**Hand-over after the visit: swinging layer picker for forklift trucks**

The customer is a truck-attachment dealer that fits out and services drinks and grocery warehouses. Its clients build mixed pallets and still move whole layers of cases by hand. The dealer wants a hydraulic clamp that takes a layer of cases, with the layers standing on it, and sets it on another pallet ahead of the truck or on either side. It expects to sell 30 a year, as a middle-priced product that an ordinary truck workshop can repair.

**The load**
- 600 kg, up to 800 mm high.
- Layers from 900 × 1,000 to 1,050 × 1,250 mm, on 1,000 × 1,200 pallets with the short side facing the truck.
- Cases are loose cartons and shrink-wrapped trays. They must not be crushed or fall out, so the grip must be adjustable.
- The grip must hold if the truck's oil supply fails.

**Movement**
- 180° swing, side to side, in 12 s or less.
- At least 150 mm of travel toward and away from the swing axis without driving.
- The clamp must come to no harm when it lands with the mast tilted 2°.
- Drivers travel with the load straight ahead.

**The truck**
- ISO 2328 class 3 carriage.
- Two pairs of hoses, 150 bar and 40 L/min; 12 V.
- The truck supplier allows the load's centre up to 1.9 m to the side. In return it wants at least 1,200 kg of dead weight on the fixed foot of the mast, which has a 19 mm plate with four M24 clearance holes at 330 × 129 mm.
- The whole attachment, dead weight included, may weigh 2,500 kg.
- Overall length with a load gripped straight ahead: 2.9 m at most.

**Surroundings**
Indoor warehouses, cardboard dust, daily shift work. Workshops will grease a few points, not dozens.

---

**What the load does to the machine**

The load weighs 5.9 kN. I allow 400 kg for the clamp head, so the sums below take about 1,000 kg, or 9.8 kN, at the clamp centre. As drawn, the head comes to about 470 kg; that adds some 7% to what the weight does, which the members can bear. The worst cases are full reach, full reach swung to one side, and the grip at its highest pressure.

**Holding loose cases**

1. **Four pads.** Two pads at a friction of 0.25 would need 11.8 kN each and leave two sides open. Four need 5.9 kN each and close the layer in. Suction from above would hold only the top cases.

2. **Pivoting arms.** Sliding pads would put 5.9 kN × 0.86 m = 5.1 kN m into guides working in cardboard dust. Arms on Ø25 pins need only lined bushes without grease. The pad faces travel from 889 to 1,455 mm along the boom and from 777 to 1,205 mm across it. A tie rod inside each arm makes a near parallelogram that keeps the pad upright.

3. **Clamp cylinders, 63 bore.** At 100 bar each pushes 3,117 mm² × 10 = 31 kN. With 196 mm of lever above the pivot and 852 mm below, that is 7.2 kN at the pad before friction. At the regulator's top setting of 135 bar it is up to 10.3 kN. Each arm is two 20 mm S355 plates, 89 mm wide below the pivot: 10.3 kN × 0.80 m / 52,800 mm³ = 156 MPa. The pivot pin takes 26 kN at each end × 22 mm / 1,530 mm³ = 374 MPa, hence hardened steel.

4. **Pads that interlock.** To hold large layers the pads must be longer than a small layer's sides, so their ends are fingers that pass between each other. The gaps are 10 and 18 mm, because the end pads rise slightly as their arms lean in. Collars on the side pistons shorten the stroke from 68 to 52 mm; without them the side pads would run into the end pads. Pads are 8 mm plate, 300 high, with 16 mm of grooved natural rubber. Guard rods on the arms keep the upper layers from leaning out.

**Carrying the head**

5. **Cross frame.** Box section 120 × 80 × 8 with an upright 20 mm spine, which takes the cylinders' push. At the bolted flange the weight gives 9.8 kN × 0.746 m = 7.3 kN m, about 85 MPa in the box. The flange lets the head come off with four M16 bolts.

6. **Float.** A rigid neck would take the mast's tilt as bending when the pads land. The neck hangs on a Ø45 pin and can rise 3°. Two M20 screws below set it level: 9.8 kN × 0.896 m / 0.111 m = 79 kN, or 40 kN each. The pin's two bushes see 80 kN / 3,600 mm² = 22 MPa, against 140 allowed.

**Reaching out 200 mm**

7. **Two Ø60 bars in slotted tubes.** The slide is bolted to the bars through the slots, so that, drawn in, the bars lie inside the tubes over nearly their full length. Even without the slide's help, each bar sees 9.8 kN × 1.05 m / 2 / 20,000 mm³ = 257 MPa at a screw hole, which calls for 42CrMo4. Acetal liners stand 459 mm apart at full reach; the front pair carries 33 kN, or 2.8 MPa.

8. **Reach cylinder, 50 bore, 25 rod.** Liner friction asks about 11 kN. The weaker, rod side gives 22 kN at 150 bar. The rod's end floats 3 mm each way in its lug, so the rod carries no weight.

**Swinging it through 180°**

9. **Two bronze bushes on a tall column.** The overhang gives 17 kN m. Over 518 mm between bushes that is 33 kN, or 8 MPa on the Ø80 × 50 upper one. A slewing ring of 300 mm would take 57 kN over its own width and need a machined seat.

10. **Rack and pinion.** One cylinder on a crank loses its lever at both ends of a half turn. A Ø70 double-ended rack on a pinion of 42 mm pitch radius keeps it: 57.7 kN × 0.042 m = 2.4 kN m at 150 bar. Starting needs 3,200 kg m² × 0.4 rad/s / 1.5 s = 850 N m, plus bush friction. Rack and pinion are case-hardened 16MnCr5. A third bush, below the pinion, takes about 41 kN of the teeth's thrust at 150 bar, or 48 MPa, and 80 MPa when a hard truck stop opens the 250 bar reliefs. Whether bronze bears that has to be worked out, and the bush lengthened if not; its wear is to be tested. A counterbalance valve brakes the swing, and cushions catch its ends.

11. **Outreach 1,454 mm, drawn in.** With the arms open, the nearest pad passes about 595 mm from the swing axis. The dead weight's corners reach 492 mm.

12. **Dead weight.** Nine 50 mm slabs, five wide and four narrow, make about 1,330 kg. They hang on the mast's foot, so the truck never lifts them.

**Oil without a rotary joint**

13. One hose pair feeds a pressure regulator with pilot-operated checks, then the four clamp cylinders. Each of these has a further check screwed straight to its base, which a short hose from its rod end opens. A 12 V selector shares the other between swing and reach. For half a turn, hoses looped round the column above the boom are enough. The clamp's pair then hangs in a bight that the slide draws out, and runs inside the neck and main beam.

**Making 30 a year**

- Plates: laser or flame cut, S355 for the welded structures and S235 for the bolted slabs. No casting patterns to pay for; the gear housing is milled from ductile iron.
- Bearing seats in frame and column: bored in line after welding, since weld pull would tilt them.
- Beams: sawn box section, drilled.
- Cylinders, column, bushes, pins: turned; pins hardened and chromed.
- Yokes: 450 HB plate, to keep the slotted tubes from spreading.
- Facings: moulded on to the welded pads, and renewable.
- Bought: valves, swing switch, hoses, fittings, seals, wrapped bushes, screws.

**Assembly and service**

1. Weld and paint the structures, press in the bushes, build the five cylinders.
2. Fit the reach cylinder to the boom, push in slide and bars, clip on the rear liners, nut the rod.
3. Slide the boom between the frame's shelves and drop the top trunnion in.
4. Lift the swing drive in from below with the rack at mid-stroke and the boom straight ahead.
5. Bolt the dead weight to the mast.
6. Build the head on a stand, bring its neck between the slide's cheeks, press in the float pin.
7. Fit the hoses, bleed, level the head, set the pads.

For service, stand the pads on the floor, undo two hoses, press out the float pin and back the truck away.

**Check against the brief**

- 600 kg: at rest, the box (91 of 355 MPa), bars (275 of 650) and arms (156 of 345) stay below yield; the welds and the slotted tubes are to be tested with 800 kg. With a tenth of the force lost in pins and seals, the grip needs a friction of 0.23 at 100 bar; to be tested on the clients' cartons, for crushing too.
- Load height 800 mm: met, about 900 mm clear where the largest layers reach under the arm pivots, and 916 mm under the beams.
- Layer sizes: met, 777 to 1,205 by 889 to 1,455 mm.
- Adjustable grip: met, 20 to 135 bar.
- Grip without supply: the regulator's checks and those on the clamp cylinders shut the oil in. How much grip is left as cases settle and oil cools has to be measured; if too little, each cylinder needs an accumulator. With the regulator's alone, a burst hose behind them would drop the load. Those hoses are short and burst only above four times the grip's pressure, but that doesn't protect anyone beside a raised load: hence each clamp cylinder's own pilot-operated check, at the price of four valves.
- 180° swing: met. Time: 7.8 s at full speed, about 10 s with start and stop; to be tested.
- Travel of 150 mm: met, 200 mm.
- Landing at 2° tilt: met only with the boom straight ahead and the mast tilted forward, where the head can rise by up to 3°. Missed with the mast tilted back or the boom swung aside, since the float cannot follow; there the driver must set the mast upright first. To meet it, the cross frame must hang from a joint over its centre that gives at least 2° every way; the beam above it has to be worked out, and will cost weight and height, so the sums for slide, boom and swing must be done again with it.
- Load centre within 1.9 m: met, 1.65 m.
- Dead weight of 1,200 kg: met, about 1,330 kg.
- Total of 2,500 kg: about 2,250 kg estimated as drawn, which leaves 250 kg for the joint over the head and its beam; to be weighed.
- Length of 2.9 m: met, 2.6 m drawn in and 2.8 m at full reach.
- Carriage: met, hooks for its 508 mm. Oil: met, 25 and 12 L/min of the 40, at up to 150 bar. 12 V: met, 2.5 A.
- Few grease points: met, five nipples.
- Dust and daily shifts: not shown. The tubes' slots let dust in to the liners; their wear has to be tested, and the fatigue of welds and pins worked out.
- Workshop repair: pins, bushes and seals need only a press and hand tools. Missed for the facings, which need a rubber moulder; they must be bolted on, or exchange pads stocked.
- Middle price: not costed; to be priced for 30 a year before release.

Weak spots, all still open:

- Swung sideways with a full load, the boom holds in a truck stop of about 0.25 g; a harder one turns it. Hence travel straight ahead. Some drivers will still shunt with it aside, so a switch in the upper shelf sees a flag on the column only within about 5° of straight (10 mm to each side at a radius of 108 mm). Without its signal the truck must keep to a creep, so a broken lead slows it too. Braking tests have to set that speed, and the truck needs an input for it; until then the switch holds nothing back.
- The reach has no holding valve and relies on shut valves and friction. A burst hose would leave only friction, so its cylinder needs one.
- At the lowest lift the slide's fin passes only 3 mm above the slabs, and a loaded boom droops. The fin must be shortened; until then the driver should lift before swinging.

I have yet to draw the joint over the head; the model below lacks it. It holds up the release, since the brief asks for it. So do the creep's speed, the truck's input and the reach's holding valve, since they protect people.

design.py (build123d, millimetres) builds the pieces and their assembly, and ends with product, the parts list, where each made piece names the folder of its shop programs. Its other words: bodies: what moves as one, the first standing still; joins: how the copies of a body hold; joints: a tree, each at 0 in the pose drawn; stops: copies that meet at the end of a range; loops: pins that close a linkage; couples: gears, screws, belts and cables; followers: pushed along until they touch; cables: drawn only; order: each copy with the way it comes from, and how far; show: about six seconds of the product at work; stands: false if it is held, hung or bolted down; mounted: what a wall, door or bench holds; part_of: the larger machine; carries: the load of its use; yearly: how many are made in a year; spec: the ratings, loads, sizes and flows of such a product; drives: what moves each axis; tools: tool points with their payload. Part 1 of 4:

FILE: design.py
"""Four-sided layer picker that swings 180 degrees, for an ISO 2328 class 3 fork carriage."""

import math
from collections import defaultdict, namedtuple

from build123d import *


# ---------------------------------------------------------------- main sizes
PIVOT_HEIGHT, GUIDE_HEIGHT = 961, 1069  # arm pivots and guide bars above the pads' lower edge
OUTREACH = 1454  # swing axis to clamp centre, drawn in
SWING, REACH, FLOAT = 90, 200, 3  # travels
WELD_GAP = 0.4  # on the diameter of what is welded into a hole
PLAY, PRESS, BUSH_CLOSES = 0.05, 0.04, 0.8  # running fits; small press fits; the share of a press by which a turned bush's bore closes

# ---------------------------------------------------------------- holes
COARSE = {6: 1, 8: 1.25, 10: 1.5, 12: 1.75, 16: 2, 20: 2.5, 24: 3}
PORT, PORT_PITCH, PORT_DEPTH = 14, 1.5, 13  # ISO 9974-1 port M14 x 1.5
SMALL_PORT, NIPPLE = 10, 8  # M10 x 1; DIN 71412 grease nipple M8 x 1
Bore = namedtuple("Bore", "kind at along d depth pitch thread sink", defaults=(0, 0, 0))
DOWN, UP, PX, NX, PY, NY = (0, 0, -1), (0, 0, 1), (1, 0, 0), (-1, 0, 0), (0, 1, 0), (0, -1, 0)


def drilled(at, d, depth, along=DOWN, sink=0):
    return Bore("drill", at, along, d, depth, sink=sink)


def spotfaced(at, d, depth, along=DOWN):
    return Bore("flat", at, along, d, depth)


def reamed(at, d, depth, along=DOWN):
    return Bore("ream", at, along, d, depth, sink=round(d) + 1)


def bored(at, d, depth, along=DOWN, lead=1):
    return Bore("flat", at, along, d, depth, sink=d + 2 * lead)


def tapped(at, d, thread, along=DOWN, pitch=0, depth=0):
    """A thread of that length, in a hole three pitches deeper unless its depth is given."""
    pitch = pitch or COARSE[d]
    return Bore("tap", at, along, d, depth or thread + 3 * pitch, pitch, thread)


def port(at, along, depth=0):
    return tapped(at, PORT, PORT_DEPTH, along, PORT_PITCH, depth)


def both_sides(corners):
    """An outline's half, followed by its mirror image across the Y axis."""
    return [*corners, *((-c[0], *c[1:]) for c in reversed(corners) if c[0])]


def both_edges(corners):
    """An outline's half, followed by its mirror image across the X axis."""
    return [*corners, *((c[0], -c[1], *c[2:]) for c in reversed(corners) if c[1])]


def polar(radius, degrees):
    return radius * math.cos(math.radians(degrees)), radius * math.sin(math.radians(degrees))


def plain(d, start, end, lead=1):
    """Diameters and heights of a round with a chamfer at each end; a negative lead widens the mouths of a bore."""
    return [(d - 2 * lead, start), (d, start + abs(lead)), (d, end - abs(lead)), (d - 2 * lead, end)]


# ---------------------------------------------------------------- ISO 3547 wrapped bushes, lined with PTFE; they need no grease
Bush = namedtuple("Bush", "bore seat length flange", defaults=(0,))
PIVOT_BUSH, BASE_BUSH, EYE_BUSH, TIE_BUSH, FLOAT_BUSH = Bush(25, 28, 20, 35), Bush(25, 28, 20), Bush(20, 23, 15), Bush(16, 18, 20), Bush(45, 50, 40)
BUSH_FLANGE_T = 1.5

# ---------------------------------------------------------------- mounting frame; x from the swing axis, z from the guide bars
POST_X, BACK_X, BACK_T = 169, 249, 40
HOOK_X = BACK_X + BACK_T
POST_Y, POST_T, POST_TOP, POST_FOOT = 197, 25, 483, -243
BACK_HALF, BACK_FOOT, BACK_TOP = 415, -139, 479
BACK_OUTLINE = both_sides([(BACK_HALF, BACK_FOOT, 5), (BACK_HALF, -39, 50), (313, 161, 200), (BACK_HALF, 361, 50), (BACK_HALF, BACK_TOP, 5)])
WINDOW_TOP = 340
BACK_WINDOW = both_sides([(185, 6, 30), (185, WINDOW_TOP, 30)])
POST_OUTLINE = [(POST_X, POST_FOOT), (BACK_X + 24, POST_FOOT), (BACK_X + 24, BACK_FOOT), (BACK_X, BACK_FOOT), (BACK_X, POST_TOP), (POST_X, POST_TOP)]
EAR_T, EAR_OUTLINE, EAR_HOLES, EAR_HOLE = 12, both_sides([(35, 0), (35, 43, 15)]), [(-17.5, 22), (17.5, 22)], 18
SHELF_HALF = 215
SHELF_SIDE = [(16, SHELF_HALF, 40), (POST_X, SHELF_HALF), (POST_X, POST_Y), (BACK_X, POST_Y)]
UPPER_Z, UPPER_T, LOWER_Z, LOWER_T = 448, 20, -128, 25  # undersides of the shelves
UPPER_OUTLINE = both_edges([(-61, 95, 10), *SHELF_SIDE, (BACK_X, 45), (196, 45, 15)])
LOWER_OUTLINE = both_edges([(-117, 84, 10), *SHELF_SIDE])
SHELF_SLOT, SHELF_SLOT_AT = (54, 26), (205, 165)  # way of the swing hoses
GUSSET_T = 20
GUSSET_OUTLINE = [(-113, 0), (-16, 0), (0, -16), (0, -115), (-10, -115), (-10, -12, 95), (-113, -12)]
CARRIAGE, LIP, LIP_DEPTH, LIP_ANGLE = 508 + 1.5, 21.5 + 0.5, 16, 20  # ISO 2328 class 3 carriage, with clearance
HOOK_SEAT = 415
LIP_MOUTH = LIP + LIP_DEPTH * math.tan(math.radians(LIP_ANGLE))
HOOK_Y, HOOK_LENGTH, HOOK_PITCH, HOOK_DEPTH = 345, 140, 50, 42
UPPER_HOOK_TOP, UPPER_HOOK_BOLT, LOWER_HOOK_FOOT, LOWER_HOOK_BOLT = 64, 19, 42, 16
HOOK_JAW = [(0, 0), (LIP, 0), (LIP_MOUTH, LIP_DEPTH), (HOOK_DEPTH, LIP_DEPTH)]
HOOK_SLOPE = [(HOOK_DEPTH, -22), (8, -UPPER_HOOK_TOP)]
UPPER_HOOK_SECTION = [*HOOK_JAW, *HOOK_SLOPE, (0, -UPPER_HOOK_TOP)]
LOWER_HOOK_SECTION = [*HOOK_JAW, (HOOK_DEPTH, -LOWER_HOOK_FOOT), (0, -LOWER_HOOK_FOOT)]
HOOK_BOLTS = (-HOOK_PITCH, 0, HOOK_PITCH)
HOOK_BOLT_SEAT = 29
UPPER_HOOK_HOLES = [h for y in HOOK_BOLTS for h in (spotfaced((HOOK_DEPTH, y, -UPPER_HOOK_BOLT), 26, HOOK_DEPTH - HOOK_BOLT_SEAT, (-1, 0, 0)),
    drilled((0, y, -UPPER_HOOK_BOLT), 17.5, HOOK_BOLT_SEAT + 2, (1, 0, 0)))]
LOWER_HOOK_HOLES = [tapped((0, y, -LOWER_HOOK_BOLT), 16, HOOK_DEPTH + 4, (1, 0, 0)) for y in HOOK_BOLTS]
HOOK_BOLT_YS = [side * HOOK_Y + y for side in (-1, 1) for y in HOOK_BOLTS]
BACK_HOLES = [h for y in HOOK_BOLT_YS for h in (tapped((y, HOOK_SEAT + UPPER_HOOK_BOLT, BACK_T), 16, BACK_T + 4),
    drilled((y, HOOK_SEAT - CARRIAGE - LOWER_HOOK_BOLT, BACK_T), 17.5, BACK_T + 2))]
BACK_HOLES += [drilled((side * y, -15, BACK_T), 9, BACK_T + 2) for side in (-1, 1) for y in (288, 353)]
KEY_SIZE, KEY_DIP = (18, 45, 20), 8  # sits in the carriage's centre notch, 19 wide and 10 deep
BULKHEAD_SIZE, BULKHEAD_T, COUPLING_Z, COUPLING_YS, COUPLING_D = (210, 136), 8, 250, (-75, -25, 25, 75), 18  # the unions lie below the carriage's upper bar
SELECTOR_AT, SELECTOR_SIZE = (210, POST_Y, 150), (70, 80, 56)
BRAKE_AT, BRAKE_SIZE = (205, 0, LOWER_Z), (60, 80, 40)
SELECTOR_INLETS = [port((-20, y, SELECTOR_SIZE[2]), DOWN) for y in (6, -20)]
SELECTOR_REACH = [port((17, y, SELECTOR_SIZE[2]), DOWN) for y in (20, -6)]
SELECTOR_SWING = [port((x, -SELECTOR_SIZE[1] / 2, POST_Y - SHELF_SLOT_AT[1]), PY) for x in (-22, 2)]
BRAKE_INLETS = [port((x, y, BRAKE_SIZE[2]), DOWN) for x, y in ((-17, -10), (7, 10))]
BRAKE_OUTLETS = [port((0, s * BRAKE_SIZE[1] / 2, BRAKE_SIZE[2] / 2), (0, -s, 0)) for s in (-1, 1)]
SELECTOR_PORTS, BRAKE_PORTS = SELECTOR_INLETS + SELECTOR_REACH + SELECTOR_SWING, BRAKE_INLETS + BRAKE_OUTLETS
VALVE_SCREWS = [(-20, 28), (20, -28)]
FEED, HOSE, BRANCH, LEAD = 14, 12, 10, 5  # outside diameters of the hoses, with bores of 8, 6 and 5, and of the solenoid's lead
CLAMP_SIZE, CLAMP_PITCH, CLAMP_AXIS = (30, 53, 29), 29, 13  # DIN 3015-3 twin hose clamp
UNION_TAIL, UNION_SHANK, SHORT_UNION = 30, 40, 22  # elbow unions
LONG_UNION = SHORT_UNION + CLAMP_PITCH
LOOP_X, LOOP_Y, LOOP_Z, CLAMP_TAB_T = 131, 134, 414.5, 10  # the clamps from which the hoses loop round the column
CLAMP_TAB_OUTLINE = both_sides([(CLAMP_SIZE[0] / 2, UPPER_Z - LOOP_Z), (CLAMP_SIZE[0] / 2, -CLAMP_SIZE[1] / 2, 4)])
CLAMP_TAB_HOLES = [tapped((0, 0, CLAMP_TAB_T), 8, CLAMP_TAB_T + 3)]
POST_HOLES = [tapped((SELECTOR_AT[0] + x, SELECTOR_AT[2] + z, POST_T), 8, POST_T + 3) for x, z in VALVE_SCREWS]

# ---------------------------------------------------------------- swing bearings and rack-and-pinion drive
COLUMN_D, COLUMN_BORE, COLUMN_FOOT, COLUMN_TOP = 114, 90, -42, 446
TRUNNION_D, TOP_BUSH_D, TOP_BUSH_LENGTH = 80, 92, 50
TRUNNION_PLAY, JOURNAL_PLAY = 0.15, 0.1
CAP_D, CAP_T, CAP_HEAD = 184, 12, 11
CAP_SCREWS = [polar(80, a) for a in (-120, -60, 0, 60, 120)]
TRUNNION_LENGTH, GREASE_Z, GREASE_OUTLET = 88, -59, 10
TRUNNION_PROFILE = [(TRUNNION_D - 6, -TRUNNION_LENGTH), (TRUNNION_D - TRUNNION_PLAY, 4 - TRUNNION_LENGTH), (TRUNNION_D - TRUNNION_PLAY, -CAP_T - UPPER_T - 1),
    (TRUNNION_D - PLAY, -CAP_T - UPPER_T), (TRUNNION_D - PLAY, 0), (COLUMN_D, 0), (COLUMN_D, CAP_HEAD - 2), (COLUMN_D - 4, CAP_HEAD), (28, CAP_HEAD), (28, CAP_HEAD + 4),
    (26, CAP_HEAD + 5)]
TRUNNION_HOLES = [tapped((0, 0, CAP_HEAD + 5), NIPPLE, 10, pitch=1, depth=CAP_HEAD + 5 - GREASE_Z),
    drilled((0, TRUNNION_D / 2, GREASE_Z), GREASE_OUTLET, (TRUNNION_D + GREASE_OUTLET) / 2, NY)]
CAP_HOLES = [drilled((x, y, CAP_T), 13.5, CAP_T + 2) for x, y in CAP_SCREWS]
TRUNNION_SEAT = reamed((0, 0, UPPER_T), TRUNNION_D, UPPER_T + 3)
UPPER_HOLES = [tapped((x, y, UPPER_T), 12, UPPER_T + 4) for x, y in CAP_SCREWS]
SWITCH_X, FLAG_X, FLAG_W, FLAG_T, FLAG_GAP = 108, (45, 118), 20, 5, 3  # a switch in the upper shelf sees a flag on the column only while the boom is straight
UPPER_HOLES += [tapped((SWITCH_X, 0, UPPER_T), 12, UPPER_T + 4, pitch=1)]
COLUMN_OUTER = plain(COLUMN_D, COLUMN_FOOT, COLUMN_TOP)
TOP_BUSH_SEAT = reamed((0, 0, COLUMN_TOP), TOP_BUSH_D, TOP_BUSH_LENGTH + 2)
JOURNAL_D, BOSS_BORE, BOSS_SPIGOT, BOSS_TOP, BOSS_FOOT = 70, 82, 100, -53, -142
THRUST_D, THRUST_T = 95, 8
HUB_FOOT, HUB_TOP, HUB_PILOT = BOSS_TOP + THRUST_T, 45, -10
SHELF_TOP = LOWER_Z + LOWER_T
BOSS_OUTER = [(BOSS_SPIGOT - 2, BOSS_FOOT), (BOSS_SPIGOT - PLAY, BOSS_FOOT + 1), (BOSS_SPIGOT - PLAY, SHELF_TOP), (COLUMN_D, SHELF_TOP), (COLUMN_D, BOSS_TOP - 2),
    (COLUMN_D - 4, BOSS_TOP)]
BOSS_INNER = plain(BOSS_BORE, BOSS_FOOT, BOSS_TOP, -1)
BOSS_GREASE_Z, GREASE_GROOVE = -72, 6  # from the nipple round the bush, through it to the journal, and up in its wall to the thrust face
BOSS_HOLES = [tapped((0, COLUMN_D / 2, BOSS_GREASE_Z), NIPPLE, 9, NY, 1, (COLUMN_D - BOSS_BORE) / 2 + 2)]
GREASE_SPAN = (BOSS_GREASE_Z - BOSS_TOP - GREASE_GROOVE / 2, BOSS_GREASE_Z - BOSS_TOP + GREASE_GROOVE / 2)
THRUST_GROOVES = [(BOSS_BORE - 2, *GREASE_SPAN), (JOURNAL_D + 2, *GREASE_SPAN)]
THRUST_HOLES = [h for s in (-1, 1) for h in (drilled((0, s * BOSS_BORE / 2, BOSS_GREASE_Z - BOSS_TOP), 4, (BOSS_BORE - JOURNAL_D) / 2 + 1, (0, -s, 0)),
    drilled((0, s * (BOSS_BORE + JOURNAL_D) / 4, THRUST_T), 3, HUB_FOOT - BOSS_GREASE_Z, sink=4))]
SPLINE_MODULE, SPLINE_TEETH, SPLINE_Z, SPLINE_PLAY = 2.5, 24, (0, 42), 0.15
SPLINE_D, SPLINE_BORE = SPLINE_MODULE * (SPLINE_TEETH + 2), 57
HUB_BEVEL = 8  # depth of the 45 degree groove in the column's foot, for the single-bevel weld that carries the swing's torque from the hub
HUB_SHOULDER = COLUMN_FOOT + HUB_BEVEL
COLUMN_INNER = [(THRUST_D + 2 * HUB_BEVEL, COLUMN_FOOT), (THRUST_D, HUB_SHOULDER), (COLUMN_BORE, HUB_SHOULDER), (COLUMN_BORE, COLUMN_TOP)]
HUB_OUTER = [(THRUST_D - 1, HUB_FOOT), (THRUST_D, HUB_FOOT + 0.5), (THRUST_D, HUB_SHOULDER), (COLUMN_BORE - WELD_GAP, HUB_SHOULDER), (COLUMN_BORE - WELD_GAP, HUB_TOP - 2),
    (COLUMN_BORE - 4, HUB_TOP)]
HUB_INNER = [(SPLINE_BORE, HUB_FOOT), (SPLINE_BORE, HUB_TOP)]
HUB_SEAT = reamed((0, 0, HUB_FOOT), JOURNAL_D, HUB_PILOT - HUB_FOOT, UP)
MODULE, TEETH, SHIFT, BACKLASH, PINION_Z, RACK_GAPS = 6, 14, 1 / 3, 0.3, (-210, BOSS_FOOT - 0.5), 11
PITCH_RADIUS, PINION_D = MODULE * TEETH / 2, BOSS_SPIGOT - 1  # the tips are turned down to pass the housing's bore
FOOT_JOURNAL, FOOT_BUSH_D, FOOT_BUSH_LENGTH, FOOT_FLANGE = 45, 52, 16, 4
SHAFT_FOOT = PINION_Z[0] - 19
SHAFT_PROFILE = [(FOOT_JOURNAL - 3, SHAFT_FOOT), (FOOT_JOURNAL - JOURNAL_PLAY, SHAFT_FOOT + 1.5), (FOOT_JOURNAL - JOURNAL_PLAY, PINION_Z[0]), (PINION_D, PINION_Z[0]),
    (PINION_D, PINION_Z[1]), (JOURNAL_D - JOURNAL_PLAY, PINION_Z[1]), (JOURNAL_D - JOURNAL_PLAY, -18), (SPLINE_D, -15), (SPLINE_D, SPLINE_Z[1] - 2),
    (SPLINE_D - 4, SPLINE_Z[1])]
SHAFT_RELIEF = [(53, -15, SPLINE_Z[0])]
HOUSING_X, HOUSING_HALF, HOUSING_H = (-101, 57), 73, 100
RACK_X, RACK_Z, RACK_D, RACK_HALF, RACK_FLAT = -44, -50, 70, 146, 116
RACK_GUIDE = RACK_D - 0.5  # the housing's bore bears the rack's back behind the mesh, and keeps it off the tubes
RACK_LINE = -RACK_X - PITCH_RADIUS - SHIFT * MODULE
RACK_TRAVEL = PITCH_RADIUS * math.radians(SWING)
NOSE_D, NOSE_LENGTH = 25, 14  # the nose enters a seal in the cap, and the last 12 degrees of the swing leave by a relief valve and its bleed orifice
ROD_PLAY, SEAL_LEAD = 0.08, 2.5  # rods are f8 once they are chromed; the length of the 20 degree cone that leads a seal on
ROD_SEAL_DEPTH, ROD_SEAL_WIDTH = 4, 6.3  # ISO 5597 rod seal housing
CUSHION_SEAL_Z, BYPASS_X = 5.5, -31
RACK_END = [(RACK_GUIDE - JOURNAL_PLAY, RACK_HALF - 1), (RACK_GUIDE - 2, RACK_HALF), (NOSE_D - ROD_PLAY, RACK_HALF), (NOSE_D - ROD_PLAY, RACK_HALF + NOSE_LENGTH - SEAL_LEAD),
    (NOSE_D - 2, RACK_HALF + NOSE_LENGTH)]
RACK_PROFILE = [(d, -z) for d, z in reversed(RACK_END)] + RACK_END
SEAL_DEPTH, SEAL_WIDTH, BAND_DEPTH, BAND_WIDTH = 5.5, 4.2, 1.5, 10  # ISO 7425-1 piston seal, and guide strip
RACK_SEAL_Z, RACK_BAND_Z = 140, 130
RACK_GROOVES = [(RACK_D - 2 * deep, s * z - wide / 2, s * z + wide / 2) for s in (-1, 1)
    for deep, wide, z in ((SEAL_DEPTH, SEAL_WIDTH, RACK_SEAL_Z), (BAND_DEPTH, BAND_WIDTH, RACK_BAND_Z))]
RACK_TUBE_D, RACK_SOCKET, RACK_TUBE_Y, TUBE_LEAD = 80, 12, 58, 4
RACK_TUBE_LENGTH = round(RACK_HALF + RACK_TRAVEL - RACK_TUBE_Y + 0.05, 1)
RACK_TUBE_OUTER = plain(RACK_TUBE_D - PLAY, 0, RACK_TUBE_LENGTH)
RACK_TUBE_INNER = [(RACK_D + 2.5, 0), (RACK_D, TUBE_LEAD), (RACK_D, RACK_TUBE_LENGTH - 0.5), (RACK_D + 1, RACK_TUBE_LENGTH)]
RACK_TUBE_GROOVES = [(RACK_TUBE_D - 3.8, RACK_TUBE_LENGTH - 7.5, RACK_TUBE_LENGTH - 4)]
RACK_CAP, RACK_CAP_T, RACK_PORT_Z = 97, 28, 17
TIE_SQUARE = [(x, y) for x in (-35, 35) for y in (-35, 35)]
GALLERY_D, CARTRIDGE_SEAT = 7, 18.8  # behind the cushion cartridge's port the gallery is reamed, as the seat of the O-ring on its nose
CARTRIDGE_GROOVE = (4.6, -24, -22)
CUSHION_GROOVE = (NOSE_D + 2 * ROD_SEAL_DEPTH, CUSHION_SEAL_Z - ROD_SEAL_WIDTH / 2, CUSHION_SEAL_Z + ROD_SEAL_WIDTH / 2)
RACK_CAP_SOCKET = bored((0, 0, -RACK_SOCKET), RACK_TUBE_D, RACK_SOCKET, UP, 1.5)
RACK_CAP_HOLES = [spotfaced((0, 0, 0), NOSE_D + 0.4, RACK_PORT_Z + 4, UP), *(drilled((x, y, RACK_CAP_T), 11, RACK_CAP_T + RACK_SOCKET + 2) for x, y in TIE_SQUARE),
                  *(port((s * RACK_CAP / 2, 0, RACK_PORT_Z), (-s, 0, 0)) for s in (-1, 1)),
                  drilled((RACK_CAP / 2, 0, RACK_PORT_Z), GALLERY_D, RACK_CAP / 2, (-1, 0, 0)), drilled((BYPASS_X, 0, 0), 3, RACK_PORT_Z, UP),
                  reamed((CARTRIDGE_SEAT - RACK_CAP / 2, 0, RACK_PORT_Z), GALLERY_D, RACK_CAP / 2 - CARTRIDGE_SEAT, PX)]
HOUSING_SCREWS = [(-89, -33), (-89, 33), (44, -56), (44, 56)]
DOWEL_X, DOWEL_D, DOWEL_LENGTH = -83, 20, 30  # with the boss's spigot it takes the swing's torque into the shelf
KEY_BAR_SIZE = (15, 140, 15)  # welded on its three free sides
COVER_D, COVER_T, COVER_SEAT, COVER_CIRCLE = 114, 8, 70, 90  # its M8 screws stand 1.5 d inside the rim
COVER_SCREWS = [polar(COVER_CIRCLE / 2, a) for a in (45, 135, 225, 315)]
COVER_SPIGOT = PINION_Z[0] - FOOT_FLANGE - (LOWER_Z - HOUSING_H)
COVER_FLOOR = COVER_SPIGOT - FOOT_BUSH_LENGTH
COVER_OUTER = [(COVER_D - 2, -COVER_T), (COVER_D, 1 - COVER_T), (COVER_D, 0), (COVER_SEAT - PLAY, 0), (COVER_SEAT - PLAY, COVER_SPIGOT - 1),
    (COVER_SEAT - 2, COVER_SPIGOT)]
COVER_INNER = [(0, COVER_FLOOR), (FOOT_BUSH_D, COVER_FLOOR), (FOOT_BUSH_D, COVER_SPIGOT - 1), (FOOT_BUSH_D + 2, COVER_SPIGOT)]
COVER_HOLES = [drilled((x, y, -COVER_T), 9, COVER_T + 1, UP) for x, y in COVER_SCREWS]
PINION_BORES = [bored((0, 0, -HOUSING_H), COVER_SEAT, HOUSING_H / 2, UP), bored((0, 0, 0), BOSS_SPIGOT, HOUSING_H - COVER_SPIGOT - FOOT_FLANGE + 2)]
TUBE_SOCKETS = [bored((RACK_X, s * HOUSING_HALF, RACK_Z), RACK_TUBE_D, HOUSING_HALF - RACK_TUBE_Y, (0, -s, 0)) for s in (-1, 1)]
RACK_BORES = [bored((RACK_X, s * RACK_TUBE_Y, RACK_Z), RACK_GUIDE, 2 * RACK_TUBE_Y + 1, (0, -s, 0)) for s in (-1, 1)]
HOUSING_VENT = tapped((HOUSING_X[1], 32, -30), 20, 15, NX, 1.5, 24)
HOUSING_NIPPLE = tapped((HOUSING_X[0], 0, RACK_Z), NIPPLE, 9, PX, 1, 25)
HOUSING_HOLES = [*(drilled((x, y, 0), 13.5, HOUSING_H + 2) for x, y in HOUSING_SCREWS), *(tapped((x, y, -HOUSING_H), 8, 10, UP, depth=12) for x, y in COVER_SCREWS),
                 *(tapped((RACK_X + x, s * HOUSING_HALF, RACK_Z + z), 10, 16, (0, -s, 0), depth=19.5) for s in (-1, 1) for x, z in TIE_SQUARE),
                 reamed((DOWEL_X, 0, 0), DOWEL_D - 0.02, DOWEL_LENGTH / 2), HOUSING_VENT, HOUSING_NIPPLE]
LOWER_HOLES = [*(tapped((x, y, LOWER_T), 12, LOWER_T + 4) for x, y in HOUSING_SCREWS), *(tapped((BRAKE_AT[0] + x, -y, LOWER_T), 8, LOWER_T + 3) for x, y in VALVE_SCREWS),
               reamed((DOWEL_X, 0, 0), DOWEL_D, LOWER_T + 3, UP)]

# ---------------------------------------------------------------- counterweight, bolted to the foot of the mast
SLAB_T, SLAB_X, WIDE_SLABS, NARROW_SLABS = 50, -220, 5, 4
WIDE_OUTLINE = both_sides([(440, -879, 5), (440, -247, 18)])
NARROW_OUTLINE = both_sides([(140, -859, 5), (140, -269, 18)])
SLING_SLOT, SLING_Z = (140, 64), -302
TIE_YS, TIE_Z = (-88, 88), -385
M24_HOLE = 25
SLAB_HOLES = [drilled((y, TIE_Z, SLAB_T), M24_HOLE, SLAB_T + 2) for y in TIE_YS]
FRONT_PLATE_SIZE, FRONT_PLATE_T, SPACER_SIZE, SPACER_T = (280, 106), 6, (270, 160), 20
SPACER_X = SLAB_X + (WIDE_SLABS + NARROW_SLABS) * SLAB_T
HANGER_X, HANGER_T, HANGER_TOP = SPACER_X + SPACER_T, 25, -258
HANGER_OUTLINE = both_sides([(215, -511, 10), (215, HANGER_TOP, 3)])
MAST_BOLTS, MAST_PLATE = [(y, z) for y in (-165, 165) for z in (-349, -478)], 19
MAST_HOOK_Y, MAST_HOOK_T = 120, 20
MAST_HOOK_OUTLINE = [(0, 0), (45, 0, 6), (45, -104, 5), (MAST_PLATE + 1, -104, 5), (MAST_PLATE + 1, -58, 5), (0, -58)]
REST_Y, REST_D, REST_LENGTH = 204, 10, 30
HANGER_HOLES = [*(tapped((y, TIE_Z, HANGER_T), 24, HANGER_T + 6) for y in TIE_YS),
    *(reamed((y, HANGER_TOP, HANGER_T / 2), REST_D - 0.02, REST_LENGTH + HANGER_TOP - POST_FOOT, (0, -1, 0)) for y in (-REST_Y, REST_Y))]

# ---------------------------------------------------------------- boom
GUIDE_Y, GUIDE_D, GUIDE_BORE, GUIDE_X, GUIDE_LENGTH = 120, 80, 65, -609, 778
SLOT_WIDTH, SLOT_LENGTH = 30, 376  # on the inner side
BAR_D, BAR_X, BAR_LENGTH = 60, -620, 780
BAR_PLAY = 0.4  # room for the acetal to swell
LINER_LENGTH, WIPER_T = 100, 4
LINER_RIB = (GUIDE_BORE + 3, 4, 9)  # the front liner is sprung into its tube, where this rib lies in a groove
GUIDE_GROOVES = [(LINER_RIB[0] + 0.5, LINER_RIB[1] - 0.2, LINER_RIB[2] + 0.2)]
GUIDE_HOLES = [tapped((-GUIDE_D / 2, 0, 478), NIPPLE, 12, PX, 1)]
LINER_D = GUIDE_BORE + PRESS
LINER_OUTER = [(LINER_D, 0), (LINER_D, LINER_RIB[1]), LINER_RIB[:2], LINER_RIB[::2], (LINER_D, LINER_RIB[2]), (LINER_D, LINER_LENGTH - 0.6), (LINER_D - 1.2, LINER_LENGTH)]
LINER_INNER = [(BAR_D + 1.4, 0), (BAR_D + 0.4, 0.5), (BAR_D, LINER_LENGTH / 2), (BAR_D, LINER_LENGTH - 0.6), (BAR_D + 1.2, LINER_LENGTH)]  # its front half follows the loaded bar's slope
CLIP_SHAFT, CLIP_GROOVE, CLIP_T = 45, 42.5, 1.75  # DIN 471 - 45
TAIL_CLIP = BAR_LENGTH - 10  # the rear liner rides on the bar's tail, between a shoulder and a circlip
TAIL_SHOULDER = TAIL_CLIP - LINER_LENGTH - 0.3
SHOE_OUTER, SHOE_INNER = plain(GUIDE_BORE - BAR_PLAY, 0, LINER_LENGTH), plain(CLIP_SHAFT, 0, LINER_LENGTH, -0.5)
BAR_PROFILE = [(BAR_D - BAR_PLAY - 6, 0), (BAR_D - BAR_PLAY, 3), (BAR_D - BAR_PLAY, TAIL_SHOULDER - 1.5), (BAR_D - BAR_PLAY - 3, TAIL_SHOULDER),
    (CLIP_SHAFT - JOURNAL_PLAY, TAIL_SHOULDER), (CLIP_SHAFT - JOURNAL_PLAY, BAR_LENGTH - 2), (CLIP_SHAFT - 4, BAR_LENGTH)]
BAR_GROOVES = [(CLIP_GROOVE, TAIL_CLIP, TAIL_CLIP + CLIP_T + 0.15)]
FRONT_YOKE_T, YOKE_T, FRONT_YOKE_X, REAR_YOKE_X, YOKE_TOP, REACH_Z = 20, 16, -597, -246, 92, 46
FRONT_YOKE_OUTLINE = both_sides([(70, YOKE_TOP, 20), (190, 50, 30), (190, -57, 57), (88, -57, 8), (88, 15), (17, 15, 5), (17, REACH_Z + 17, 16.5)])
REAR_YOKE_OUTLINE = both_sides([(105, YOKE_TOP, 20), (170, 25, 30), (170, -50, 50), (31, -50, 10), (31, REACH_Z + 31, 30)])
REACH_SCREW_Y, REACH_FLANGE_T, YOKE_HOSE = 47, 12, (74, 62)
HOSE_HOLE, GUIDE_HOLE = 18, 24  # pass a hose's crimped end, and then take a grommet, and a slit bush in which the hose slides
APRON_HALF = 38  # the reach cylinder's flange hangs down behind the slide, and guides the clamp's hoses
REACH_FLANGE_OUTLINE = both_sides([(APRON_HALF, -94, 12), (APRON_HALF, -30, 6), (62, -30, 12), (62, 38, 12)])
REAR_YOKE_HOLES = [*(tapped((y, REACH_Z, YOKE_T), 12, YOKE_T + 4) for y in (-REACH_SCREW_Y, REACH_SCREW_Y)), drilled((*YOKE_HOSE, YOKE_T), HOSE_HOLE, YOKE_T + 2)]
TOWER_Y, TOWER_T, TOWER_X = 106, 12, REAR_YOKE_X + YOKE_T
TOWER_OUTLINE = [(TOWER_X, GUIDE_D / 2), (74, GUIDE_D / 2), (74, 368, 5), (58, 379, 10), (-108, 379, 20), (-156, 351, 8), (-78, 196, 65), (TOWER_X, 85)]
TOWER_SLOT, TOWER_SLOT_AT = (21, 43), (55, 160)
ROOF_Z, ROOF_T, ROOF_X, STRAP_T, STRAP_ANGLE = 362, 16, (-79, 70), 10, 30
CLAMP_UNION_AT, REACH_UNION_AT = (-30, 74), (25, 90)  # on each side
STRAP_LENGTH, STRAP_HALF = (ROOF_X[0] - STRAP_T / 2 - FRONT_YOKE_X - FRONT_YOKE_T) / math.cos(math.radians(STRAP_ANGLE)), 70
STRAP_OUTLINE = both_edges([(0, TOWER_Y), (80, TOWER_Y, 20), (180, STRAP_HALF, 150), (STRAP_LENGTH, STRAP_HALF)])
WING_T, WING_LENGTH, WING_WIDTH, WING_DROP = 8, 122, 95, 33
TAB_AT, TAB_T, TAB_OUTLINE, TAB_HOLES = 497, 6, both_sides([(46, 0), (46, 45, 8)]), [(-22, 25), (22, 25)]
FLOOR_T, FLOOR_X, FLOOR_HALF = 12, (-182, 74), 93.5  # ties the guide tubes to the column
EDGE_STRIP_LENGTH, EDGE_STRIP_LEG, EDGE_STRIP_T = 100, 15, 2  # on the floor's front edge, over which the clamp's hoses slide
FLOOR_HOSE_Z = COLUMN_FOOT + FLOOR_T + FEED / 2 + 1
SADDLE_T, SADDLE_TOP = 15, 44
SADDLE_OUTLINE = [(136, SADDLE_TOP), (167, SADDLE_TOP), (167, -47, 46), (115, -47), (115, 0), (136, 0)]
RED_LUG_T, RED_LUG_OUTLINE, RED_LUG_Y = 20, [(0, 0), (26, 0), (26, 41, 5), (0, 41, 5)], 153
SADDLE_FLAT = RED_LUG_Y + RED_LUG_T / 2  # milled flush with the lug, to clear the post at the end of the swing
RED_LUG_HOLES = [drilled((13, 21, RED_LUG_T), 12, RED_LUG_T + 2)]

# ---------------------------------------------------------------- slide and neck
SLIDE_X, SLIDE_T = (-606, -250), 25
SLIDE_Z = -SLIDE_T / 2
TONGUE_T, TONGUE_DEPTH, BED_FLOOR, BED_X, BED_R = 20, 11.5, 18, (-615, -241), 8  # each edge of the plate is a tongue that is bedded in its bar
SLIDE_HALF = GUIDE_Y - BED_FLOOR
BAR_SCREW_XS, BAR_SCREW_SEAT = [-578 + 50 * k for k in range(7)], 16
SLIDE_NOTCH = [(SLIDE_X[1], APRON_HALF + 5), (SLIDE_X[1] - 16, APRON_HALF + 5, 6)]
SLIDE_CLAMP_X, SLIDE_HOSE_Z = -290, SLIDE_Z - CLAMP_AXIS
BAR_HOLES = [h for x in BAR_SCREW_XS for h in (spotfaced((-BAR_D / 2, 0, x - BAR_X), 20, BAR_D / 2 - BAR_SCREW_SEAT, PX),
    drilled((BED_FLOOR, 0, x - BAR_X), 13.5, BED_FLOOR + BAR_SCREW_SEAT + 2, NX))]
SLIDE_HOLES = [*(tapped((x, s * SLIDE_HALF, SLIDE_T / 2), 12, 25, (0, -s, 0)) for s in (-1, 1) for x in BAR_SCREW_XS), tapped((SLIDE_CLAMP_X, 0, 0), 8, 14, UP)]
CHEEK_Y, CHEEK_T, CHEEK_FOOT = 48, 15, -164
CHEEK_OUTLINE = [(-602, SLIDE_Z), (-602, -101, 20), (-530, CHEEK_FOOT, 15), (-414, CHEEK_FOOT, 15), (SLIDE_X[1], -62), (SLIDE_X[1], SLIDE_Z)]
FLOAT_AT, FLOAT_D, FLOAT_BORE, FLOAT_BOSS_D = (-558, -70), FLOAT_BUSH.bore, 35, 62
FLOAT_SEAT = reamed((*FLOAT_AT, CHEEK_T), FLOAT_D - PLAY - PRESS, CHEEK_T + 3)
FLOAT_HALF, FLOAT_BOSS_HALF = CHEEK_Y + CHEEK_T + 7, CHEEK_Y - 0.5
FLOAT_PIN_OUTER, FLOAT_PIN_INNER = plain(FLOAT_D - PLAY, -FLOAT_HALF, FLOAT_HALF), plain(FLOAT_BORE, -FLOAT_HALF, FLOAT_HALF, -1)
CLIP_Y = CHEEK_Y + CHEEK_T + 0.2
FLOAT_GROOVES = [(CLIP_GROOVE, CLIP_Y, CLIP_Y + CLIP_T + 0.15), (CLIP_GROOVE, -CLIP_Y - CLIP_T - 0.15, -CLIP_Y)]
STOP_X, STOP_T, STOP_HALF, STOP_FOOT = -458, 20, 77, -207
STOP_OUTLINE = both_sides([(STOP_HALF, STOP_FOOT, 5), (STOP_HALF, -20), (CHEEK_Y + CHEEK_T + 0.2, -20), (CHEEK_Y + CHEEK_T + 0.2, CHEEK_FOOT),
    (CHEEK_Y - 0.2, CHEEK_FOOT), (CHEEK_Y - 0.2, -20)])
STOP_WINDOW, STOP_WINDOW_Z = (48, 40), -115  # way of the clamp hoses
SKID_SIZE = (28, 140, 15)
FIN_T, FIN_OUTLINE = 6, both_sides([(30, 0), (30, -22, 15)])
BEAM_W, BEAM_H, BEAM_WALL, BEAM_R, BEAM_Z = 80, 120, 8, 12, 16  # box section; its middle above the arm pivots
BEAM_TOP, BEAM_FOOT = BEAM_Z + BEAM_H / 2, BEAM_Z - BEAM_H / 2
NECK_Z = PIVOT_HEIGHT + BEAM_Z - GUIDE_HEIGHT
FLANGE_X, FLANGE_T = 746, 20  # from the clamp centre
NECK_X, NECK_LENGTH, NECK_WALL, NECK_R = FLANGE_X + 2 * FLANGE_T - OUTREACH, 198, 10, 15
ROD_LUG_T = 20
ROD_LUG_X = SLIDE_X[0] - ROD_LUG_T
FLOAT_RISE = (FLOAT_AT[0] - ROD_LUG_X) * math.tan(math.radians(FLOAT)) + 0.05
ROD_LUG_OUTLINE = both_sides([(46, NECK_Z + BEAM_H / 2 + FLOAT_RISE), (46, REACH_Z + 27, 40)])
SLEEVE_D, SLEEVE_FLANGE_D, SLEEVE_FLANGE_T, ROD_FLOAT, ROD_END_PLAY = 28, 48, 5, 3, 0.5  # the rod's end floats in the lug, so that the guides alone carry the slide
SLEEVE_LENGTH = SLEEVE_FLANGE_T + ROD_LUG_T + ROD_END_PLAY
SLEEVE_X = SLIDE_X[0] + SLEEVE_FLANGE_T + ROD_END_PLAY / 2
SLEEVE_OUTER = [(SLEEVE_FLANGE_D - 1, 0), (SLEEVE_FLANGE_D, 0.5), (SLEEVE_FLANGE_D, SLEEVE_FLANGE_T), (SLEEVE_D, SLEEVE_FLANGE_T), (SLEEVE_D, SLEEVE_LENGTH - 0.5),
    (SLEEVE_D - 1, SLEEVE_LENGTH)]
SLEEVE_HOLES = [tapped((0, 0, SLEEVE_LENGTH), 20, SLEEVE_LENGTH + 5)]
KEEL_T, KEEL_X, NECK_FOOT = 20, -511, NECK_Z - BEAM_H / 2
KEEL_OUTLINE = [(NECK_X, NECK_FOOT), (NECK_X, NECK_FOOT - 7), (KEEL_X - 14, -201), (KEEL_X, -201), (KEEL_X, NECK_FOOT)]
LEVEL_T, LEVEL_Y, LEVEL_Z, LEVEL_D = 20, 29, -181, 20
LEVEL_OUTLINE = both_sides([(47, NECK_FOOT), (47, -207, 10)])
LEVEL_HOLES = [tapped((y, LEVEL_Z, LEVEL_T), LEVEL_D, LEVEL_T + 5) for y in (-LEVEL_Y, LEVEL_Y)]
FLANGE_OUTLINE = both_sides([(46, -87, 8), (46, 121, 8)])
FLANGE_WINDOW, FLANGE_WINDOW_Z = (50, 64), 32  # way of the clamp hoses
FLANGE_RIB_T, FLANGE_RIB_OUTLINE = 10, [(0, 0), (26, 0), (26, 4), (4, 38), (0, 38)]  # between the upper bolts
FLANGE_BOLTS = [(y, z) for y in (-27, 27) for z in (-68, 100)]
BEAM_FLANGE_HOLES = [tapped((y, z, FLANGE_T), 16, FLANGE_T + 4) for y, z in FLANGE_BOLTS]
NECK_FLANGE_HOLES = [drilled((y, z, FLANGE_T), 17.5, FLANGE_T + 2) for y, z in FLANGE_BOLTS]

# ---------------------------------------------------------------- cross frame; z from the arm pivots
END_PIVOT, SIDE_PIVOT, OVERHANG, END_CAP_T = 640, 515, 69, 6
END_LEAN, SIDE_LEAN = 10.7, 5.8
PIVOT_D, PIVOT_BOSS_D, PIVOT_BOSS_HALF = PIVOT_BUSH.bore, 48, 48
BEAM_HOSE_XS, BEAM_HOSE_Z, BEAM_HOSE_D = (250, 330), 46, 25  # pass the hexagon of a hose's fitting


def pivot_holes(x):
    return [spotfaced((x, s * BEAM_W / 2, 0), PIVOT_BOSS_D + WELD_GAP, BEAM_WALL + 3, (0, -s, 0)) for s in (-1, 1)]


MAIN_BEAM_HOLES = [*pivot_holes(-END_PIVOT), *pivot_holes(END_PIVOT), *(drilled((x, BEAM_W / 2, BEAM_HOSE_Z), BEAM_HOSE_D, BEAM_WALL + 2, (0, -1, 0))
    for x in BEAM_HOSE_XS)]
SIDE_BEAM_HOLES = pivot_holes(SIDE_PIVOT)
LUG_AT = (-275, 200)  # cylinder pin, from the arm's pivot
EYE_D = EYE_BUSH.bore
SPINE_T, SPINE_TOP, SPINE_HOLE, SPINE_HOLE_AT = 20, 147, 38, (-324, 148)
SPINE_END = [(LUG_AT[0] + 25, BEAM_TOP), (LUG_AT[0] + 25, LUG_AT[1] + 26, 24), (LUG_AT[0] - 14, LUG_AT[1] + 26, 25), (-433, SPINE_TOP, 40)]
MAIN_SPINE_HOLES = [reamed((s * (END_PIVOT + LUG_AT[0]), LUG_AT[1], SPINE_T), BASE_BUSH.seat, SPINE_T + 3) for s in (-1, 1)]
SIDE_SPINE_HOLES = [reamed((SIDE_PIVOT + LUG_AT[0], LUG_AT[1], SPINE_T), BASE_BUSH.seat, SPINE_T + 3)]
DOUBLER_X, DOUBLER_W, DOUBLER_T = END_PIVOT + LUG_AT[0] + 25, 56, 5
DOUBLER_NOTCH = DOUBLER_W + 1  # in the collar that straddles it
COLLAR_T, COLLAR_HALF, COLLAR_TOP, LOW_COLLAR_TOP = 16, 102, 125, 108
COLLAR_HOLES = [(80, 57), (80, -16)]
COLLAR_AT = {"front": 148, "right": 242, "left": 393, "rear": 491}  # along each beam
TIE_TOP_X, TIE_TOP_Z = {"End": 51, "Side": 54}, -76  # upper tie rod pins, from the arm's pivot; on every load the pad's foot then leads by 0 to 0.35 degrees
TIE_FOOT = (53, -24)  # the lower pin, from the pad's
TIE_PIN_D, TIE_LUG_T = TIE_BUSH.bore, 20
TIE_LUG_OUTLINE = [(-30, BEAM_FOOT - TIE_TOP_Z), (12, BEAM_FOOT - TIE_TOP_Z), (20, 10, 20), (20, -20, 19.5), (-20, -20, 19.5), (-20, 10, 20)]
TIE_LUG_HOLES = [reamed((0, 0, TIE_LUG_T), TIE_BUSH.seat, TIE_LUG_T + 3)]
SEAT_T, MANIFOLD_X, REGULATOR_X = 10, -118, 94
MANIFOLD_SIZE, REGULATOR_SIZE, GALLERY_X, GALLERY_Z = (76, 76, 40), (96, 70, 40), 14, 18
REGULATOR_PLUGS = (-20, 20)
REGULATOR_INLETS, REGULATOR_OUTLETS = ([port((s * x, REGULATOR_SIZE[1] / 2, REGULATOR_SIZE[2] / 2), NY) for x in (37, 13)] for s in (1, -1))  # on the far side
MANIFOLD_SCREWS, REGULATOR_SCREWS = [(-30, 27), (30, -27)], [(0, -18), (0, 18)]
SPOT_FACE = 1  # under each fitting's seal
MANIFOLD_PORTS = [*(port((x, s * (MANIFOLD_SIZE[1] / 2 - SPOT_FACE), GALLERY_Z), (0, -s, 0)) for s in (1, -1) for x in (-GALLERY_X, GALLERY_X)),
                  *(port((s * (MANIFOLD_SIZE[0] / 2 - SPOT_FACE), 0, GALLERY_Z), (-s, 0, 0), 22) for s in (-1, 1)),
                  tapped((-GALLERY_X, 0, MANIFOLD_SIZE[2] - SPOT_FACE), SMALL_PORT, 10, pitch=1, depth=19)]
MANIFOLD_HOLES = [*(spotfaced(tuple(a - SPOT_FACE * b for a, b in zip(h.at, h.along)), 22, SPOT_FACE, h.along) for h in MANIFOLD_PORTS), *MANIFOLD_PORTS,
                  *(drilled(h.at, 8, MANIFOLD_SIZE[1] - 10, NY) for h in MANIFOLD_PORTS[:2]),
                  *(drilled((x, y, MANIFOLD_SIZE[2]), 9, MANIFOLD_SIZE[2] + 2) for x, y in MANIFOLD_SCREWS)]
MANIFOLD_SEAT_HOLES = [tapped((x, y, SEAT_T), 8, SEAT_T + 3) for x, y in MANIFOLD_SCREWS]
REGULATOR_SEAT_HOLES = [tapped((x, y, SEAT_T), 8, SEAT_T + 3) for x, y in REGULATOR_SCREWS]

# ---------------------------------------------------------------- arms; x outward and y up, from the pivot
ARM_T, ARM_Y, ARM_BACK, ARM_FRONT, ARM_TOP = 20, 50, 104, 15, 243
ARM_EYE, PAD_AT, HUB_D, FOOT_R = (66, 211), (35, -861), 45, 31.5
GUARD_X, GUARD_TOP, GUARD_PITCH, GUARD_D, END_GUARD, SIDE_GUARD = 32, -212, 164, 22, 355, 475
GUARD_ZS = [GUARD_TOP - k * GUARD_PITCH for k in range(3)]
GUARD_STUD, GUARD_FLATS, GUARD_FLAT_LENGTH = ARM_T + 17, 19, 16
ARM_NOTCH, ARM_WAIST = (ARM_FRONT, -60), (35, -714)


def arm_edge(z):
    return ARM_NOTCH[0] + (ARM_WAIST[0] - ARM_NOTCH[0]) * (z - ARM_NOTCH[1]) / (ARM_WAIST[1] - ARM_NOTCH[1]), z


ARM_OUTLINE = [(ARM_BACK, ARM_TOP, 6), (ARM_FRONT, ARM_TOP, 8), (ARM_FRONT, 85, 50), (-43, 40, 25), (-43, ARM_NOTCH[1], 15), (*ARM_NOTCH, 20),
               *(c for z in GUARD_ZS for c in ((*arm_edge(z + 32), 25), (9, z, 20), (*arm_edge(z - 32), 25))),
               (*ARM_WAIST, 60), (-4, PAD_AT[1] - FOOT_R, 31), (60, PAD_AT[1] - FOOT_R, 31), (ARM_BACK, -705, 80)]
ARM_HOLES = [reamed((0, 0, ARM_T), PIVOT_D, ARM_T + 3), reamed((*ARM_EYE, ARM_T), EYE_D, ARM_T + 3), *(drilled((GUARD_X, z, ARM_T), 12.5, ARM_T + 2) for z in GUARD_ZS)]
BRIDGE_Z, BRIDGE_T, BRIDGE_W = 151, 16, 80
ARM_LUG_T, ARM_LUG_FOOT = 20, BRIDGE_Z + BRIDGE_T - ARM_EYE[1]  # its foot runs out under the rod's fork, over the bridge's width
ARM_LUG_OUTLINE = [(-43, ARM_LUG_FOOT), (30, ARM_LUG_FOOT), (17, 20, 20), (-20, 20, 20), (-20, ARM_LUG_FOOT + 13, 6), (-43, ARM_LUG_FOOT + 6)]
ARM_LUG_HOLES = [reamed((0, 0, ARM_LUG_T), EYE_D, ARM_LUG_T + 3)]
WEB_T, WEB_H = 10, 90
PAD_LUG_Y, PAD_LUG_T = 111, 12
HUB_HALF = PAD_LUG_Y - BUSH_FLANGE_T - 0.5
TIE_D, TIE_BORE, TIE_LENGTH, TIE_CROSS_HALF = 32, 16, 739, PAD_LUG_Y - 0.5
TIE_HOLES = [tapped((0, 0, TIE_LENGTH), 20, 50)]
Boss = namedtuple("Boss", "d bore half")  # each is reamed through once it is welded in
PIVOT_BOSS, ARM_HUB = Boss(PIVOT_BOSS_D, PIVOT_BUSH.seat, PIVOT_BOSS_HALF), Boss(HUB_D, PIVOT_BUSH.seat, HUB_HALF)
TIE_CROSS, FLOAT_BOSS = Boss(TIE_D, TIE_BUSH.seat, TIE_CROSS_HALF), Boss(FLOAT_BOSS_D, FLOAT_BUSH.seat, FLOAT_BOSS_HALF)
Fork = namedtuple("Fork", "width height nose length slot floor")
TIE_FORK, ROD_FORK = Fork(44, 32, 16, 42, TIE_LUG_T + 1, 24), Fork(52, 44, 22, 55, ARM_LUG_T + 1, 26)
LOCK_NUT_H = 13.5
TIE_FORK_HOLES = [reamed((TIE_FORK.width / 2, 0, 0), TIE_PIN_D, TIE_FORK.width + 3, (-1, 0, 0)),
    tapped((0, 0, -TIE_FORK.length), 20, TIE_FORK.length - TIE_FORK.floor + 5, UP, depth=TIE_FORK.length - TIE_FORK.floor + 9)]
ROD_FORK_HOLES = [reamed((ROD_FORK.width / 2, 0, 0), EYE_BUSH.seat, ROD_FORK.width + 3, (-1, 0, 0)),
    tapped((0, 0, -ROD_FORK.length), 27, ROD_FORK.length - ROD_FORK.floor + 4, UP, 2, ROD_FORK.length - ROD_FORK.floor + 7)]
LARGE_CAP_D, LARGE_CAP_T, SMALL_CAP_D, SMALL_CAP_T = 48, 8, 31, 4
LARGE_CAP_HOLES = [drilled((0, 0, LARGE_CAP_T), 11, LARGE_CAP_T + 2, sink=22.4)]

# ---------------------------------------------------------------- pads; x outward and y up, from the pad's pin
PAD_H, PAD_FOOT, PAD_BACK, PAD_T, RUBBER_T = 300, -101, -33, 8, 16
Pad = namedtuple("Pad", "body bend tip fingers rib_knee rib_end")
SIDE_PAD = Pad(443, 505, 683, [(0, 46), (120, 180), (254, PAD_H)], 260, 432)
END_PAD = Pad(367, 430, 582, [(56, 102), (190, 236)], 200, 357)
FLARE, FLARE_R, RUBBER_TAPER = 3, 20, 8  # the fingers turn a little outward, and their rubber thins toward the tips
TREAD_PITCH, TREAD_W, TREAD_DEPTH, TREADS = 42, 8, 5, 7
PAD_LUG_OUTLINE = [(PAD_BACK, PAD_FOOT), (PAD_BACK + 20, PAD_FOOT), (93, -41, 34), (PAD_BACK + 20, PAD_FOOT + PAD_H), (PAD_BACK, PAD_FOOT + PAD_H)]
PAD_LUG_HOLES = [reamed((0, 0, PAD_LUG_T), PIVOT_D, PAD_LUG_T + 3), reamed((*TIE_FOOT, PAD_LUG_T), TIE_PIN_D, PAD_LUG_T + 3)]
RIB_T, RIB_DEPTH, RIB_TIP, RIB_ZS = 12, 35, 10, (PAD_FOOT + 55, PAD_FOOT + 232)
PAD_STRIP_SIZE, PAD_STRIP_Z = (2 * PAD_LUG_Y, 48, 6), PAD_FOOT + 246

# ---------------------------------------------------------------- cylinders; z from the face that the piston retracts to
Ram = namedtuple("Ram", "bore tube rod stroke gland_thread spigot nut pocket stud stud_pitch neck stud_length key")

PISTON_LENGTH, GLAND_LENGTH, GLAND_FLANGE, BASE_LENGTH, BASE_SPIGOT, BASE_PORT_Z, POCKET_DEPTH = 35, 48, 9, 42, 8, -24, 28
CLAMP_RAM = Ram(63, 75, 32, 68, 68, 24, 20, 38, 27, 2, 4.5, 43, 12)
REACH_RAM = Ram(50, 60, 25, REACH, 55, 18, 16, 32, 20, 2.5, 76, 57, 10)
GLAND_PITCH, THROAT = 1.5, 2  # from before the port to the mouth the barrel is this much wider, so that the piston's seal passes the port untouched
REACH_RAM_X = SLEEVE_X + PISTON_LENGTH + REACH + GLAND_LENGTH + GLAND_FLANGE + REACH_RAM.neck
RAM_PIN_Z, RAM_CLOSED, STOP_COLLAR, STOP_COLLAR_D = -80, 314, 16, 45  # base pin; pin centres retracted; a collar on the side pistons shortens their stroke
FORK_EAR_T, FORK_GAP = 12, SPINE_T + 1
FORK_EAR_OUTLINE = both_edges([(-RAM_PIN_Z - BASE_LENGTH, 25), (-26, 25, 24)])
FORK_EAR_HOLES = [reamed((0, 0, FORK_EAR_T), BASE_BUSH.bore, FORK_EAR_T + 3)]
ELBOW_D, ELBOW_H, ELBOW_SPIGOT, ELBOW_PORT = 20, 20, 10, 11
ELBOW_PROFILE = [(ELBOW_SPIGOT - 0.2, -3), (ELBOW_SPIGOT - 0.2, 0), (ELBOW_D, 0), (ELBOW_D, ELBOW_H - 3), (ELBOW_D - 6, ELBOW_H)]
ELBOW_HOLES = [drilled((0, 0, -3), 5, ELBOW_PORT + 4, UP), tapped((ELBOW_D / 2, 0, ELBOW_PORT), SMALL_PORT, 9, (-1, 0, 0), 1, 12)]
CHECK_X, CHECK_W, CHECK_NECK, CHECK_TOP = (-26, 16), 30, 4, 32  # a clamp cylinder's own check valve, on its base port; x toward the rod's end
CHECK_INLET, CHECK_PILOT = port((-13, 0, CHECK_TOP), DOWN), tapped((CHECK_X[1], 0, 22), SMALL_PORT, 9, NX, 1, 12)
TEE_AT, TEE_OUT = 11, 13  # the side outlet for the check's pilot, on the hose tail at the rod's end
PISTON_SEAL_Z, PISTON_BAND_Z, SPIGOT_RING_Z = 25, 11, -10
GLAND_RING_Z, ROD_SEAL_Z = 18, 38
ROD_WIPER_Z, ROD_WIPER_WIDTH, WIPER_EXIT = 52.5, 5, 5.5  # ISO 6195 type A wiper housing
SEAL_SQUEEZE = 0.15  # of a seal's free depth


def gland_z(ram):
    return PISTON_LENGTH + ram.stroke


def barrel_profiles(ram):
    mouth, core, throat = gland_z(ram) + GLAND_LENGTH, ram.gland_thread - GLAND_PITCH, ram.bore + THROAT
    outer = [(ram.tube - 6, -BASE_SPIGOT), (ram.tube, 3 - BASE_SPIGOT), (ram.tube, mouth - 0.5), (ram.tube - 1, mouth)]
    return outer, [(ram.bore, -BASE_SPIGOT), (ram.bore, gland_z(ram) - 4), (throat, gland_z(ram) + 1), (throat, mouth - 26), (core, mouth - 22), (core, mouth - 18),
        (ram.gland_thread, mouth - 18), (ram.gland_thread, mouth)]


def barrel_holes(ram):
    return [drilled((0, -ram.tube / 2, gland_z(ram) + 7), ELBOW_SPIGOT, 9, (0, 1, 0))]


def base_profiles(ram):
    outer = [(ram.tube - 4, -BASE_LENGTH), (ram.tube, 2 - BASE_LENGTH), (ram.tube, -BASE_SPIGOT - 3), (ram.tube - 6, -BASE_SPIGOT), (ram.bore - 0.2, -BASE_SPIGOT),
        (ram.bore - 0.2, -1), (ram.bore - 2, 0)]
    return outer, [(0, -POCKET_DEPTH), (ram.pocket, -POCKET_DEPTH), (ram.pocket, 0)]


def base_holes(ram):
    at = (ram.tube / 2, 0, BASE_PORT_Z)
    return [spotfaced(at, 21, 2, (-1, 0, 0)), tapped(at, PORT, PORT_DEPTH + 2, (-1, 0, 0), PORT_PITCH, 20)]


def gland_profiles(ram):
    top, seat, lip = GLAND_LENGTH + GLAND_FLANGE, ram.bore + THROAT - PLAY, ram.rod + WIPER_EXIT
    outer = [(ram.bore - 8, 0), (ram.bore - 7, 0.5), (ram.bore - 7, 13), (seat - 1, 13), (seat, 14), (seat, 31), (ram.gland_thread - 2, 31), (ram.gland_thread, 32),
        (ram.gland_thread, GLAND_LENGTH), (ram.tube, GLAND_LENGTH), (ram.tube, top - 1), (ram.tube - 2, top)]
    return outer, [(ram.rod + 1, 0), (ram.rod, 0.5), (ram.rod, ROD_WIPER_Z), (lip, ROD_WIPER_Z), (lip, top)]


def gland_grooves(ram):
    """Outside: the O-ring and the thread's relief. Inside: the rod seal and the wiper."""
    inside = ram.rod + 2 * ROD_SEAL_DEPTH
    return ([(ram.bore + THROAT - 4.8, GLAND_RING_Z - 2, GLAND_RING_Z + 2), (ram.gland_thread - 2.5, GLAND_LENGTH - 3, GLAND_LENGTH)],
            [(inside, z - wide / 2, z + wide / 2) for z, wide in ((ROD_SEAL_Z, ROD_SEAL_WIDTH), (ROD_WIPER_Z, ROD_WIPER_WIDTH))])


def gland_holes(ram):
    return [drilled((s * (ram.rod + ram.tube + 8) / 4, 0, GLAND_LENGTH + GLAND_FLANGE), 5, 5) for s in (-1, 1)]  # for a pin spanner


def piston_profiles(ram, collar=0):
    outer, inner, top = plain(ram.bore - 0.5, 0, PISTON_LENGTH), plain(ram.spigot, 0, PISTON_LENGTH, -0.8), PISTON_LENGTH + collar
    if collar:
        outer += [(STOP_COLLAR_D, PISTON_LENGTH), (STOP_COLLAR_D, top - 1), (STOP_COLLAR_D - 2, top)]
        inner += [(ram.rod + 1, PISTON_LENGTH), (ram.rod + 1, top)]
    return outer, inner


def piston_grooves(ram):
    return [(ram.bore - 2 * deep, z - wide / 2, z + wide / 2) for deep, wide, z in ((SEAL_DEPTH, SEAL_WIDTH, PISTON_SEAL_Z), (BAND_DEPTH, BAND_WIDTH, PISTON_BAND_Z))]


def rod_shoulder(ram):
    return ram.stroke + GLAND_LENGTH + GLAND_FLANGE + ram.neck


def rod_profile(ram):
    """From the piston's seat: a spigot and a threaded tail behind it, the chromed length, and a threaded stud."""
    tail, shoulder, d, spigot = -PISTON_LENGTH - ram.nut - 6, rod_shoulder(ram), ram.rod - ROD_PLAY, ram.spigot - PLAY
    tip = shoulder + ram.stud_length
    return [(ram.nut - 4, tail), (ram.nut, tail + 2), (ram.nut, 9 - PISTON_LENGTH), (spigot, 12 - PISTON_LENGTH), (spigot, 0), (d - 1, 0), (d, 0.5), (d, shoulder - SEAL_LEAD),
        (ram.rod - 2, shoulder), (ram.stud, shoulder), (ram.stud, tip - 2), (ram.stud - 4, tip)]
